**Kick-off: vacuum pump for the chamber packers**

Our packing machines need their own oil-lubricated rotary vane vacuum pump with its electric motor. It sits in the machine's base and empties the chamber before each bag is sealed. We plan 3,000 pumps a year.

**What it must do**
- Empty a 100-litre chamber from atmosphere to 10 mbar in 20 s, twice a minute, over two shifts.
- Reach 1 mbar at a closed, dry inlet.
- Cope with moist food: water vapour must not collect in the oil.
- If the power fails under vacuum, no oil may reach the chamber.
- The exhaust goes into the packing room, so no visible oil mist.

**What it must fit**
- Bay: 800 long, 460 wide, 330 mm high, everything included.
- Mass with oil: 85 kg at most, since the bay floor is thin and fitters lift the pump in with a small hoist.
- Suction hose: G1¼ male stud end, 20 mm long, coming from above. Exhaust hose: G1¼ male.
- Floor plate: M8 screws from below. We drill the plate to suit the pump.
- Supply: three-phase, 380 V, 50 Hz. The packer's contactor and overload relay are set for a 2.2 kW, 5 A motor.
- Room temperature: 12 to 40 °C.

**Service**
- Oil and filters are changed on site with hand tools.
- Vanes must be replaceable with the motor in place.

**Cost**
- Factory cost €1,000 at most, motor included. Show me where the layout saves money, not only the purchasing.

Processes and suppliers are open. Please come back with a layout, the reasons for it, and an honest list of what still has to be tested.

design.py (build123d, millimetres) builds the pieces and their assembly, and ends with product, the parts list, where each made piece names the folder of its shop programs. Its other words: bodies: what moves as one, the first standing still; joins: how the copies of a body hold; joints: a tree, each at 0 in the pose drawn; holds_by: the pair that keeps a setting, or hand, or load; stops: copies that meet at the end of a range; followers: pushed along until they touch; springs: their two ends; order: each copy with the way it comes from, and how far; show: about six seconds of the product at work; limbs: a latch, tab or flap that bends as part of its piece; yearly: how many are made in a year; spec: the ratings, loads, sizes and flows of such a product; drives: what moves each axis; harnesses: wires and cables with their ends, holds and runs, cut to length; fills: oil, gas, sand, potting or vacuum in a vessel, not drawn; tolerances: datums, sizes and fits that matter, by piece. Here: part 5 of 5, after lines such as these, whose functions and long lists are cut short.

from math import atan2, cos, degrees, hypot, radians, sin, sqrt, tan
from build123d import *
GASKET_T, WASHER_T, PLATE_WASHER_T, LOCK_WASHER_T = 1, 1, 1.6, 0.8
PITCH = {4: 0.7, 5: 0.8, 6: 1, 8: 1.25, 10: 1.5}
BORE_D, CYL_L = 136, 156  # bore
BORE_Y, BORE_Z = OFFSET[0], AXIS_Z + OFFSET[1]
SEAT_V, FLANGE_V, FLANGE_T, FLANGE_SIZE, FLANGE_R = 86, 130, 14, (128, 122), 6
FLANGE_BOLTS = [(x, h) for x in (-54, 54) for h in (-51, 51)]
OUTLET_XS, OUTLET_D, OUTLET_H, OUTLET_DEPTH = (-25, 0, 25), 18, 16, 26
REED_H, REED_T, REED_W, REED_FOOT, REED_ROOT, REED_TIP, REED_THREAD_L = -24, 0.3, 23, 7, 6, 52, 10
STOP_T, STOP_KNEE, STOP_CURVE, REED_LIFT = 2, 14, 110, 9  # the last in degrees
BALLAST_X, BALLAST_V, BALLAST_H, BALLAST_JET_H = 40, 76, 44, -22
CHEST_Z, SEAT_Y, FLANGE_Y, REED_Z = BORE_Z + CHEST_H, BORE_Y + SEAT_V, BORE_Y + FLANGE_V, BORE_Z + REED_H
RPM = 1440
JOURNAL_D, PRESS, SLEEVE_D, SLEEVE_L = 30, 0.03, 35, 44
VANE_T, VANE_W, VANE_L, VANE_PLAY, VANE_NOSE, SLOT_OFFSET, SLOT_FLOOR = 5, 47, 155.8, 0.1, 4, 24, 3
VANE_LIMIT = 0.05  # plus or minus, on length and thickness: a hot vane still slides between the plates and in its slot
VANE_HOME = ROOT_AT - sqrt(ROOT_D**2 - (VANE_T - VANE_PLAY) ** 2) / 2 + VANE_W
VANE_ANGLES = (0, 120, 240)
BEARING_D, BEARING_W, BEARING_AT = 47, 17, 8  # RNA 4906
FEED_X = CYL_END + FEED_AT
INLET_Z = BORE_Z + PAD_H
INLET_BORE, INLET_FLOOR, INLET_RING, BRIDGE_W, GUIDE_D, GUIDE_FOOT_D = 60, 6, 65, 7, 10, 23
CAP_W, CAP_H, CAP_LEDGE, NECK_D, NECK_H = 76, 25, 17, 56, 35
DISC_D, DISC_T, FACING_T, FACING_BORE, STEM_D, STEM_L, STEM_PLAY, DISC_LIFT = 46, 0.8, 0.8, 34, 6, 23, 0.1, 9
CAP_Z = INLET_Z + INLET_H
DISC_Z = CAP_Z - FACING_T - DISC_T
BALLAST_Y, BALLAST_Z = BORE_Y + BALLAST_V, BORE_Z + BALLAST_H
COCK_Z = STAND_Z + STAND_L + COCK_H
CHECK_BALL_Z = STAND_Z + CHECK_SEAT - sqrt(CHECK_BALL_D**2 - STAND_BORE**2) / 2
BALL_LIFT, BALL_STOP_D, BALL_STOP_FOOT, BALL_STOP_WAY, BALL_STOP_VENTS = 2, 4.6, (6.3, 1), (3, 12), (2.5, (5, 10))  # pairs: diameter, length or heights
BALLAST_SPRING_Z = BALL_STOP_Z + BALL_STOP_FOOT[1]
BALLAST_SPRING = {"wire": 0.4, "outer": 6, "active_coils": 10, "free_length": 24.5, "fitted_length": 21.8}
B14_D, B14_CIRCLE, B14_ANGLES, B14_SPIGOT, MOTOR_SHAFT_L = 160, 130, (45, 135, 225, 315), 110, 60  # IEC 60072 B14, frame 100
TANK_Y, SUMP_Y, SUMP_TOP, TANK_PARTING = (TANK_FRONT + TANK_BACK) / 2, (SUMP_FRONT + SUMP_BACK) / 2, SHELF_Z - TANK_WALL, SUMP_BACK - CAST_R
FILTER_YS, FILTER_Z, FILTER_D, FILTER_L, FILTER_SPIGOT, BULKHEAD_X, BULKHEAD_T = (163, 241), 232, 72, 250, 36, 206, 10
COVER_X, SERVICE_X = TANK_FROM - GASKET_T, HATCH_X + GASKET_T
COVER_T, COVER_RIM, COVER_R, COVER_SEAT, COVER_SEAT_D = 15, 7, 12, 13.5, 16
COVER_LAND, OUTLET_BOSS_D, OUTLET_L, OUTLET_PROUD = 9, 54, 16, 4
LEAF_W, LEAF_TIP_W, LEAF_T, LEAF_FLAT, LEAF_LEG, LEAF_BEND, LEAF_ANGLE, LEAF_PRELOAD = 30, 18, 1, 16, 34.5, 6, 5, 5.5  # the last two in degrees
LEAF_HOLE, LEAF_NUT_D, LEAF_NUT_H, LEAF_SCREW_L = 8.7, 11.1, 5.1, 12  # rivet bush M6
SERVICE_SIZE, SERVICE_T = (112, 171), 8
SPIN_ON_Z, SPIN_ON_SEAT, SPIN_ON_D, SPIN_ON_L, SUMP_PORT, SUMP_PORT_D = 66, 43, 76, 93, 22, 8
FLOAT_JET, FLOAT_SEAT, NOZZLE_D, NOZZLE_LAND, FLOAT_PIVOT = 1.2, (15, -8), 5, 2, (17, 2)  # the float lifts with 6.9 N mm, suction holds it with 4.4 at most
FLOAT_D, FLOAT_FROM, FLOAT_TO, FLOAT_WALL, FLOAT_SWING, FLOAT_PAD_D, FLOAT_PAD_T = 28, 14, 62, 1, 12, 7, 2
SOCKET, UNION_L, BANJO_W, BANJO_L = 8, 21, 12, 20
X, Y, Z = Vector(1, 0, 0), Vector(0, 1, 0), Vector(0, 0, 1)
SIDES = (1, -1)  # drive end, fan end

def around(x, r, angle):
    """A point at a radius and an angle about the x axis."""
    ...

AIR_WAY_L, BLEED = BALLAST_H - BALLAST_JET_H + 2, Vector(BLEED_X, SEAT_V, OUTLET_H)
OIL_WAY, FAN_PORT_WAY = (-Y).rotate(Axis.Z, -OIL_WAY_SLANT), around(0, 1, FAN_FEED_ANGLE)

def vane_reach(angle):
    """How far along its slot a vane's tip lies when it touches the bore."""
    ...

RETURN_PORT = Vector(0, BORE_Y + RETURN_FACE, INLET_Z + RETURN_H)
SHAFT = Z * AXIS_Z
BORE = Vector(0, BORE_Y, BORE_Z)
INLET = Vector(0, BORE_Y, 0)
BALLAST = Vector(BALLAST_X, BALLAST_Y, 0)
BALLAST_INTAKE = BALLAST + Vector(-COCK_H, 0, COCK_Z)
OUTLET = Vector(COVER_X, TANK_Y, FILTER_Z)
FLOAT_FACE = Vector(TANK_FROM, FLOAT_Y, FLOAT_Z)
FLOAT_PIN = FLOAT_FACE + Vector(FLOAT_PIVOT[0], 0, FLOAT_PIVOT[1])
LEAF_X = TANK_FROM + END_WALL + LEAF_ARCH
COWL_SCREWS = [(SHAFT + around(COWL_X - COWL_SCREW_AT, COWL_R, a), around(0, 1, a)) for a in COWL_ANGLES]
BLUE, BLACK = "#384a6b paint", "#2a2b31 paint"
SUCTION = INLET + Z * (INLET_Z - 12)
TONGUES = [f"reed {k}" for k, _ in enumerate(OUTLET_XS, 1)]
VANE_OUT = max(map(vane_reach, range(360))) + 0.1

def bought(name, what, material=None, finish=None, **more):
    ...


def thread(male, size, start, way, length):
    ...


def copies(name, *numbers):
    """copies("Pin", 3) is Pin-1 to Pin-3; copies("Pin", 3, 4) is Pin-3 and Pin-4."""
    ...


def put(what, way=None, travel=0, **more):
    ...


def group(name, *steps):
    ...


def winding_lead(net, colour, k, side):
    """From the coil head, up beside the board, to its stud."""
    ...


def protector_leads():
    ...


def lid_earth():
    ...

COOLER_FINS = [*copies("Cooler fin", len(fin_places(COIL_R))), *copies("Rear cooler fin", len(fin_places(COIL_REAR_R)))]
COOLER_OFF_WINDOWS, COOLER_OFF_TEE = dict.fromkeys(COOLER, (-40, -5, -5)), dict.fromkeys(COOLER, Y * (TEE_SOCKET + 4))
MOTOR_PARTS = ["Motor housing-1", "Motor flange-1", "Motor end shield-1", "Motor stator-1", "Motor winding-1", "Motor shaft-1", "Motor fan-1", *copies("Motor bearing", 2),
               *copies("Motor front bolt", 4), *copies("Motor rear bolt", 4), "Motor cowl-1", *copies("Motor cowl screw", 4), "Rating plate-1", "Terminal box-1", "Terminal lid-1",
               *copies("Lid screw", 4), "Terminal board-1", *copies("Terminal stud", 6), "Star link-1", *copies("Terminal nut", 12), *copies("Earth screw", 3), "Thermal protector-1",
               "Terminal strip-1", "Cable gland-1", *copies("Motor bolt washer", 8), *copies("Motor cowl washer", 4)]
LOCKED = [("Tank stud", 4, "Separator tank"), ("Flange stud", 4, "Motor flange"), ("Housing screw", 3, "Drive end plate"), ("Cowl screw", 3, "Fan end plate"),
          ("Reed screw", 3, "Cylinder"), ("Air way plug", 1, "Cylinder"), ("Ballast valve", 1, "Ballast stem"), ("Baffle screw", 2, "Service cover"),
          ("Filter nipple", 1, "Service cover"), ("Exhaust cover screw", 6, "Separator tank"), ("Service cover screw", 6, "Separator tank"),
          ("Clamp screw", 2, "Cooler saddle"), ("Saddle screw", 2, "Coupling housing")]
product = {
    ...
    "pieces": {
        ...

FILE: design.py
        **bought("Tension screw", f"ISO4017 M6x{LEAF_SCREW_L}"),
        **bought("Tension nut", f"rivet bush M6 for sheet of {LEAF_T}", "steel", "zinc steel", grams=3, threads=[thread(False, (6, PITCH[6]), Z * -LEAF_T, Z, LEAF_T + LEAF_NUT_H)]),
        **bought("Baffle screw", "ISO4762 M5x10"),
        **bought("Float valve screw", "ISO4762 M5x14", finish=BLUE),
        **bought("Float pin", "ISO2338 3x20"),
    },
    "bodies": {
        "frame": ["Cylinder-1"],
        "rotor": ["Rotor-1", *copies("Shaft sleeve", 2), "Pump fan-1", "Fan key-1", "Fan washer-1", "Fan circlip-1", *copies("Coupling hub", 2), "Coupling spider-1",
                  *copies("Coupling key", 2), *copies("Hub set screw", 2), "Motor shaft-1", "Motor fan-1"],  # two shafts, between which the spider yields
        **{f"vane {k}": [f"Vane-{k}"] for k in (1, 2, 3)},
        "check valve": ["Check valve disc-1", "Check valve facing-1"],
        "ballast lever": ["Ballast lever-1"],
        "ballast ball": ["Ballast ball-1"],
        "float": ["Float-1", "Float cap-1", "Float pad-1"],
    },
    "joins": [
        *[[f"Shaft sleeve-{k}", "Rotor-1", "press"] for k in (1, 2)],
        *[[f"{part}-{k}", plate, how] for k, plate in ((1, "Drive end plate-1"), (2, "Fan end plate-1"))
          for part, how in (("Needle bearing", "press"), ("Shaft seal", "press"), ("Bearing circlip", "snap"))],
        *[[pin, "Cylinder-1", "press"] for pin in copies("Plate pin", 4)],
        *[[screw, f"{host}-1", "glue"] for name, count, host in LOCKED for screw in copies(name, count)],  # thread locker, which a spanner undoes
        *[[f"{screw}-{k}", f"{host}-{k}", "glue"] for screw, host in (("Hub set screw", "Coupling hub"), ("Tension screw", "Tension nut")) for k in (1, 2)],  # thread locker likewise
        *[[f"Tension nut-{k}", f"Filter spring-{k}", "crimp"] for k in (1, 2)],  # its spigot is spread by riveting
        ["Screen circlip-1", "Inlet flange-1", "snap"],
        ["Fan circlip-1", "Rotor-1", "snap"],
        ["Check valve facing-1", "Check valve disc-1", "snap"],
        ["Float cap-1", "Float-1", "weld"],  # spin welded
        ["Float pad-1", "Float-1", "snap"],
        ["Float pin-1", "Float valve body-1", "press"],
        *[[fin, "Cooler tube-1", "braze"] for fin in COOLER_FINS],
        *[[clamp, "Cooler tube-1", "clamp"] for clamp in copies("Cooler clamp", 2)],
        *[[pipe, "Oil tee-1", "solder"] for pipe in ("Fan feed pipe-1", "Link pipe-1")],  # silver brazed by torch
        *[[fitting, pipe, "crimp"] for fitting, pipe in (
            ("Cooler union-1", "Cooler tube-1"), ("Tee nut-1", "Cooler tube-1"), ("Pipe union-1", "Link pipe-1"), ("Pipe union-1", "Drive feed pipe-1"),
            ("Feed banjo-1", "Drive feed pipe-1"), ("Feed union-1", "Fan feed pipe-1"), ("Return banjo-1", "Return pipe-1"), ("Return banjo-2", "Return pipe-1"))],
    ],
    "tolerances": {
        "Vane": {"datums": [(0, -VANE_W / 2, -(VANE_T - VANE_PLAY) / 2), (-VANE_L / 2, -VANE_W / 2, 0)],
                 "features": [{"at": at, "place": VANE_LIMIT} for at in ((0, -VANE_W / 2, (VANE_T - VANE_PLAY) / 2), (VANE_L / 2, -VANE_W / 2, 0))]},
        "together": [[plate, "Cylinder"] for plate in ("Drive end plate", "Fan end plate")],  # the pins' holes are reamed through both once the rotor's gap is set
    },
    "joints": [
        {"name": "rotor", "type": "hinge", "on": "frame", "moves": "rotor", "at": SHAFT, "axis": X},
        *[{"name": f"vane {k}", "type": "slide", "on": "rotor", "moves": f"vane {k}", "at": SHAFT + around(0, SLOT_OFFSET, a + 90) + around(0, vane_reach(a) - VANE_W / 2, a),
           "axis": around(0, 1, a), "range": [round(VANE_HOME - vane_reach(a), 2), round(VANE_OUT - vane_reach(a), 2)]} for k, a in enumerate(VANE_ANGLES, 1)],
        {"name": "check valve", "type": "slide", "on": "frame", "moves": "check valve", "at": INLET + Z * DISC_Z, "axis": -Z, "range": [0, DISC_LIFT], "holds_by": "load"},
        {"name": "ballast", "type": "hinge", "on": "frame", "moves": "ballast lever", "at": BALLAST + Z * COCK_Z, "axis": -Y, "range": [0, 90], "holds_by": ["Ballast valve-1", "Ballast lever-1"]},
        {"name": "ballast ball", "type": "slide", "on": "frame", "moves": "ballast ball", "at": BALLAST + Z * CHECK_BALL_Z, "axis": -Z, "range": [0, BALL_LIFT], "holds_by": "load"},
        {"name": "float", "type": "hinge", "on": "frame", "moves": "float", "at": FLOAT_PIN, "axis": -Y, "range": [0, FLOAT_SWING], "holds_by": "load"},
    ],
    "stops": [
        {"joint": "check valve", "at": 0, "between": ["Check valve facing-1", "Inlet flange-1"]},
        {"joint": "check valve", "at": DISC_LIFT, "between": ["Check valve disc-1", "Inlet housing-1"]},
        {"joint": "ballast ball", "at": 0, "between": ["Ballast ball-1", "Ballast stem-1"]},
        {"joint": "ballast ball", "at": BALL_LIFT, "between": ["Ballast ball-1", "Ball stop-1"]},
        {"joint": "float", "at": 0, "between": ["Float pad-1", "Float valve body-1"]},
        {"joint": "float", "at": FLOAT_SWING, "between": ["Float-1", "Float valve body-1"]},
    ],
    "followers": [{"joint": f"vane {k}", "between": [f"Vane-{k}", "Cylinder-1"], "toward": 1} for k in (1, 2, 3)],  # no springs: their speed and the oil behind them drive them out
    # the tongues roll onto the curve of their stop, and have no one hinge
    "limbs": [{"name": name, "of": "Exhaust reed-1", "box": [[x - REED_W / 2 - 0.5, STOP_KNEE, -1], [x + REED_W / 2 + 0.5, REED_TIP + 1, 1]],
               "at": [-x, SEAT_Y + REED_T, REED_Z + STOP_KNEE], "axis": -X, "range": [0, REED_LIFT]} for name, x in zip(TONGUES, OUTLET_XS)],
    "springs": [
        {"copy": "Check valve spring-1", "from": ["frame", INLET + Z * (INLET_Z + INLET_FLOOR)], "to": ["check valve", INLET + Z * DISC_Z]},
        {"copy": "Ballast spring-1", "from": ["frame", BALLAST + Z * BALLAST_SPRING_Z], "to": ["ballast ball", BALLAST + Z * (BALLAST_SPRING_Z + BALLAST_SPRING["fitted_length"])]},
    ],
    "drives": [{"joint": "rotor", "by": ["Motor housing-1", "Motor shaft-1"], "rated": 14.6, "peak": 33, "speed": 6 * RPM, "brake": False}],
    # Supply: 3 x 380 V 50 Hz, 5 A, from the packer's fuses, contactor and overload relay. Its cable is the installer's: it enters by the gland and ends on
    # the studs U1, V1, W1 and an earth screw of its own. The motor is the only load; its six leads reach the studs, and the link joins U2, V2, W2 in star.
    # The thermal protector on the winding opens at 150 C; the coil circuit of the packer's contactor runs through its strip TB1, TB2. The lid is bonded to the frame.
    # All these wires come fitted in the motor
    "harnesses": [*[winding_lead(f"{phase}{end}", colour, k, side) for end, side in ((1, -1), (2, 1)) for k, (phase, colour) in enumerate((("U", "brown"), ("V", "black"), ("W", "grey")))],
                  protector_leads(), lid_earth()],
    "order": [
        group("cooler", put("Cooler tube-1"), *[put(fin, in_place="wound") for fin in COOLER_FINS], put("Tee nut-1", -Y, 20),
              put("Cooler saddle-1", path=[Y * -30, X * 150]), put(copies("Cooler clamp", 2), Y, 40), put(copies("Clamp screw", 2), Y, 50)),
        group("feed pipes", put("Oil tee-1"), put("Fan feed pipe-1", -Y, 20), put("Link pipe-1", -Y, 50), put("Pipe union-1", -Y, 20), put("Drive feed pipe-1", -Y, 20),
              put("Feed banjo-1", Z, 20)),
        group("return pipe", put("Return pipe-1"), put("Return banjo-1", X, 20), put("Return banjo-2", Y, 20)),
        group("rotor", put("Rotor-1"), put("Shaft sleeve-1", X, 100), put("Shaft sleeve-2", -X, 100)),
        *[group(name, put(plate), put(f"Needle bearing-{k}", way, 50), put(f"Bearing circlip-{k}", way, 30), put(f"Shaft seal-{k}", way, 20), put(f"Plate O-ring-{k}", -way, 20))
          for name, plate, k, way in (("drive plate", "Drive end plate-1", 1, X), ("fan plate", "Fan end plate-1", 2, -X))],
        group("check valve", put("Check valve disc-1"), put("Check valve facing-1", Z, 10)),
        group("inlet flange", put("Inlet flange-1"), put("Inlet screen-1", Z, 40), put("Screen circlip-1", Z, 40)),
        group("inlet housing", put("Inlet housing-1"), put("Inlet O-ring-1", -Z, 10), put("Inlet O-ring-2", Z, 10)),
        group("float", put("Float-1"), put("Float cap-1", X, 10), put("Float pad-1", -X, 15)),
        group("float valve", put("Float valve body-1"), put("Float O-ring-1", X, 30), put("@float", X, 20), put("Float pin-1", Y, 50)),
        group("service cover", put("Service cover-1"), put("Filter nipple-1", X, 30), put("Union washer-2", -Y, 20), put("Cooler union-1", -Y, 30),
              put("Baffle-1", -X, 10), put(copies("Baffle screw", 2), -X, 110), put("Demister pad-1", Z, 50), put("Service gasket-1", -X, 110)),
        group("tank", put("Separator tank-1"), put("@float valve", -X, 100), put(copies("Float valve screw", 2), -X, 30), put("@service cover", X, 110),
              put(copies("Service cover screw", 6), X, 70), put("Sight glass washer-1", Y, 60), put("Sight glass-1", Y, 70), put("Plug washer-2", Y, 60), put("Oil plug-2", Y, 70), put("Eye bolt-1", -Y, 30),
              put(copies("Tank stud", 4), -Y, 90), put("Tank gasket-1", -Y, 70)),
        *[group(f"filter {k}", put(f"Exhaust filter-{k}"), put(f"Filter O-ring-{k}", X, 20)) for k in (1, 2)],
        *[group(f"filter spring {k}", put(f"Filter spring-{k}"), put(f"Tension nut-{k}", X, 30)) for k in (1, 2)],
        group("motor", put(MOTOR_PARTS), put("Coupling key-2", Z, 150), put("Coupling hub-2", -X, 50), put("Hub set screw-2", Z, 150), put(copies("Flange stud", 4), -X, 100)),

        put("Cylinder-1"),
        put("@drive plate", X, 30), put(copies("Plate washer", 4), X, 40), put(copies("Plate bolt", 4), X, 70),
        put("@rotor", -X, 260), put(copies("Vane", 3), -X, 250),
        put("@fan plate", -X, 90), put(copies("Plate washer", 5, 8), -X, 80), put(copies("Plate bolt", 5, 8), -X, 100),
        # Both plates are shifted until the rotor nips a foil of 0.05 against the bore; then the bolts are tightened, and the pins' holes drilled and reamed through plate and cylinder
        put(copies("Plate pin", 2), X, 110), put(copies("Plate pin", 3, 4), -X, 100),
        put("Air way plug-1", Y, 60), put("Exhaust reed-1", Y, 60), put("Reed stop-1", Y, 60), put(copies("Reed screw", 3), Y, 60),
        put("Ball stop-1", Z, 80), put("Ballast spring-1", Z, 80), put("Ballast ball-1", Z, 70), put("Union washer-1", Z, 70), put("Ballast stem-1", Z, 70),
        put(["Ballast valve-1", "Ballast lever-1"], Z, 20), put("Ballast filter-1", -X, 20),
        put("@inlet housing", Z, 60), put("Check valve spring-1", Z, 60), put("@check valve", Z, 60), put("@inlet flange", Z, 30), put(copies("Inlet screw", 4), Z, 90),
        put("Fan guard-1", -X, 90), put("Feed washer-1", FAN_PORT_WAY, 100), put("Feed union-1", FAN_PORT_WAY, 100),
        put("Coupling key-1", Z, 170), put("Coupling hub-1", X, 50), put("Hub set screw-1", Z, 170), put("Coupling spider-1", X, 30),
        put("Coupling housing-1", X, 80), put(copies("Housing screw", 3), X, 160),
        put("@cooler", X, 160), put("@motor", X, 200),
        # The cooler, still loose, is pushed over the end plate: that opens each window to fingers and spanner. Then it is drawn back and piped
        *[put(f"{part}-{k}", path=[X * (lift - 11), around(0, 90, a)], aside=COOLER_OFF_WINDOWS)
          for k, a in enumerate(B14_ANGLES, 1) for part, lift in (("Flange washer", 0), ("Flange nut", LOCK_WASHER_T))],
        put("@feed pipes", path=[FAN_PORT_WAY * (SOCKET + 0.5), (0, -20, -120)], aside=COOLER_OFF_TEE),
        put(copies("Banjo washer", 2), -Y, 70), put("Banjo bolt-1", path=[X * 23, Y * -16, X * -21, (0, -5, 30), (-5, -6, 0), Y * -50]),
        put("@tank", Y, 80), *[put(f"{part}-{k}", path=[Y * -11, X * (x / 3), Z * (4 * h)]) for k, (x, h) in enumerate(FLANGE_BOLTS, 1) for part in ("Tank washer", "Tank nut")],
        # The cooler is fixed once both its ends are made up
        put(copies("Saddle screw", 2), path=[Y * 24, X * 160, Z * 180]),
        put("Banjo washer-3", Z, 80), put("Banjo washer-5", -X, 100), put("@return pipe", path=[X * -3, Z * 180]),
        put("Banjo washer-4", Z, 80), put("Banjo bolt-2", path=[Y * 25, Z * 80]), put("Banjo washer-6", -X, 100), put("Banjo bolt-3", -X, 100),
        *[put(f"@filter {k}", -X, 400) for k in (1, 2)],
        *[put(f"@filter spring {k}", turn={"at": [LEAF_X, y, FILTER_Z], "axis": X, "angle": 90 * side}, path=[Y * 12 * side, X * -120]) for k, y, side in zip((1, 2), FILTER_YS, SIDES)],
        put(copies("Tension screw", 2), -X, 110), put("Exhaust gasket-1", -X, 100), put("Exhaust cover-1", -X, 100), put(copies("Exhaust cover screw", 6), -X, 110),
        put("Fan key-1", Z, 170), put("Pump fan-1", -X, 50), put("Fan washer-1", -X, 15), put("Fan circlip-1", -X, 15),
        put("Pump cowl-1", -X, 100), *[put(f"{part}-{k}", way, 30) for k, (_, way) in enumerate(COWL_SCREWS, 1) for part in ("Cowl washer", "Cowl screw")],
        put("Foot spacer-1", -Z, 30), put(["Pump foot-1", "Motor foot-1", "Tank foot-1"], -Z, 40),
        put("Oil filter-1", X, 220), put("Plug washer-1", Z, 170), put("Oil plug-1", Z, 180),
    ],
    "show": [
        {"move": {"ballast": 90}, "seconds": 0.8},
        {"move": {"rotor": 120, "check valve": DISC_LIFT, **dict.fromkeys(TONGUES, REED_LIFT), "ballast ball": BALL_LIFT}, "seconds": 0.7},
        {"move": {"rotor": 960, "float": FLOAT_SWING}, "seconds": 3.5, "steady": True},
        {"move": {"rotor": 1080, "check valve": 0, **dict.fromkeys(TONGUES, 0), "ballast ball": 0, "float": 0}, "seconds": 0.7},
        {"move": {"ballast": 0}, "seconds": 0.6},
    ],
    "fills": [{"in": "Separator tank-1", "of": "mineral oil", "litres": 2}],
    "spec": {
        "size": [725, 412, 299],
        "grams": 73000,
        "volts": 380, "watts": 2200, "rpm": RPM, "mbar": 0.5, "range_c": [12, 40],
        "mates": [["Inlet flange-1", "G1 1/4", INLET + Z * (CAP_Z + NECK_H), Z], ["Exhaust cover-1", "G1 1/4", OUTLET - X * (COVER_T + OUTLET_PROUD), -X],
                  *[[f"{part} foot-1", "M8"] for part in ("Pump", "Motor", "Tank")]],
        "vacuum": ["Inlet flange-1", "Inlet housing-1", "Cylinder-1", "Drive end plate-1", "Fan end plate-1"],
        "wetted": ["Cylinder-1", "Rotor-1", *copies("Vane", 3), "Separator tank-1", "Service cover-1", "Cooler tube-1", "Float-1"],
        "meets": ["air", "water vapour", "mineral oil"],
        "bar": 0.4,
        "flows": [
            {"of": "air", "bar": 1, "in": INLET + Z * (CAP_Z + NECK_H - 3), "out": SUCTION, "open": {"check valve": DISC_LIFT}, "shut": {"check valve": 0}},
            {"of": "air", "bar": 0.4, "in": [0, SEAT_Y - 8, BORE_Z + OUTLET_H], "out": OUTLET - X * COVER_T, "open": dict.fromkeys(TONGUES, REED_LIFT)},
            {"of": "air", "bar": 1, "in": OUTLET - X * COVER_T, "out": BORE + BLEED - Y * (SEAT_V - BORE_D / 2)},
            {"of": "air", "bar": 1, "in": BALLAST_INTAKE, "out": [BALLAST_X, BALLAST_Y - 8, BORE_Z + BALLAST_JET_H], "open": {"ballast": 90, "ballast ball": BALL_LIFT}, "shut": {"ballast": 0}},
            *[{"of": "oil", "bar": 1, "in": [SERVICE_X + SERVICE_T / 2, SUMP_Y, SPIN_ON_Z - SUMP_PORT], "out": SHAFT + Vector(side * FEED_X, 0, (BEARING_D + SLEEVE_D) / 4)} for side in SIDES],
            {"of": "oil", "bar": 1, "in": FLOAT_FACE + Vector(FLOAT_SEAT[0], 10, FLOAT_SEAT[1]), "out": RETURN_PORT - Y * 12, "open": {"float": FLOAT_SWING}},
        ],
        "loads": [{"in": "Separator tank-1", "bar": 0.4}, {"joint": "rotor", "newton_metres": 14.6}, {"on": "Eye bolt-1", "newtons": 720, "way": Z}],
    },
}
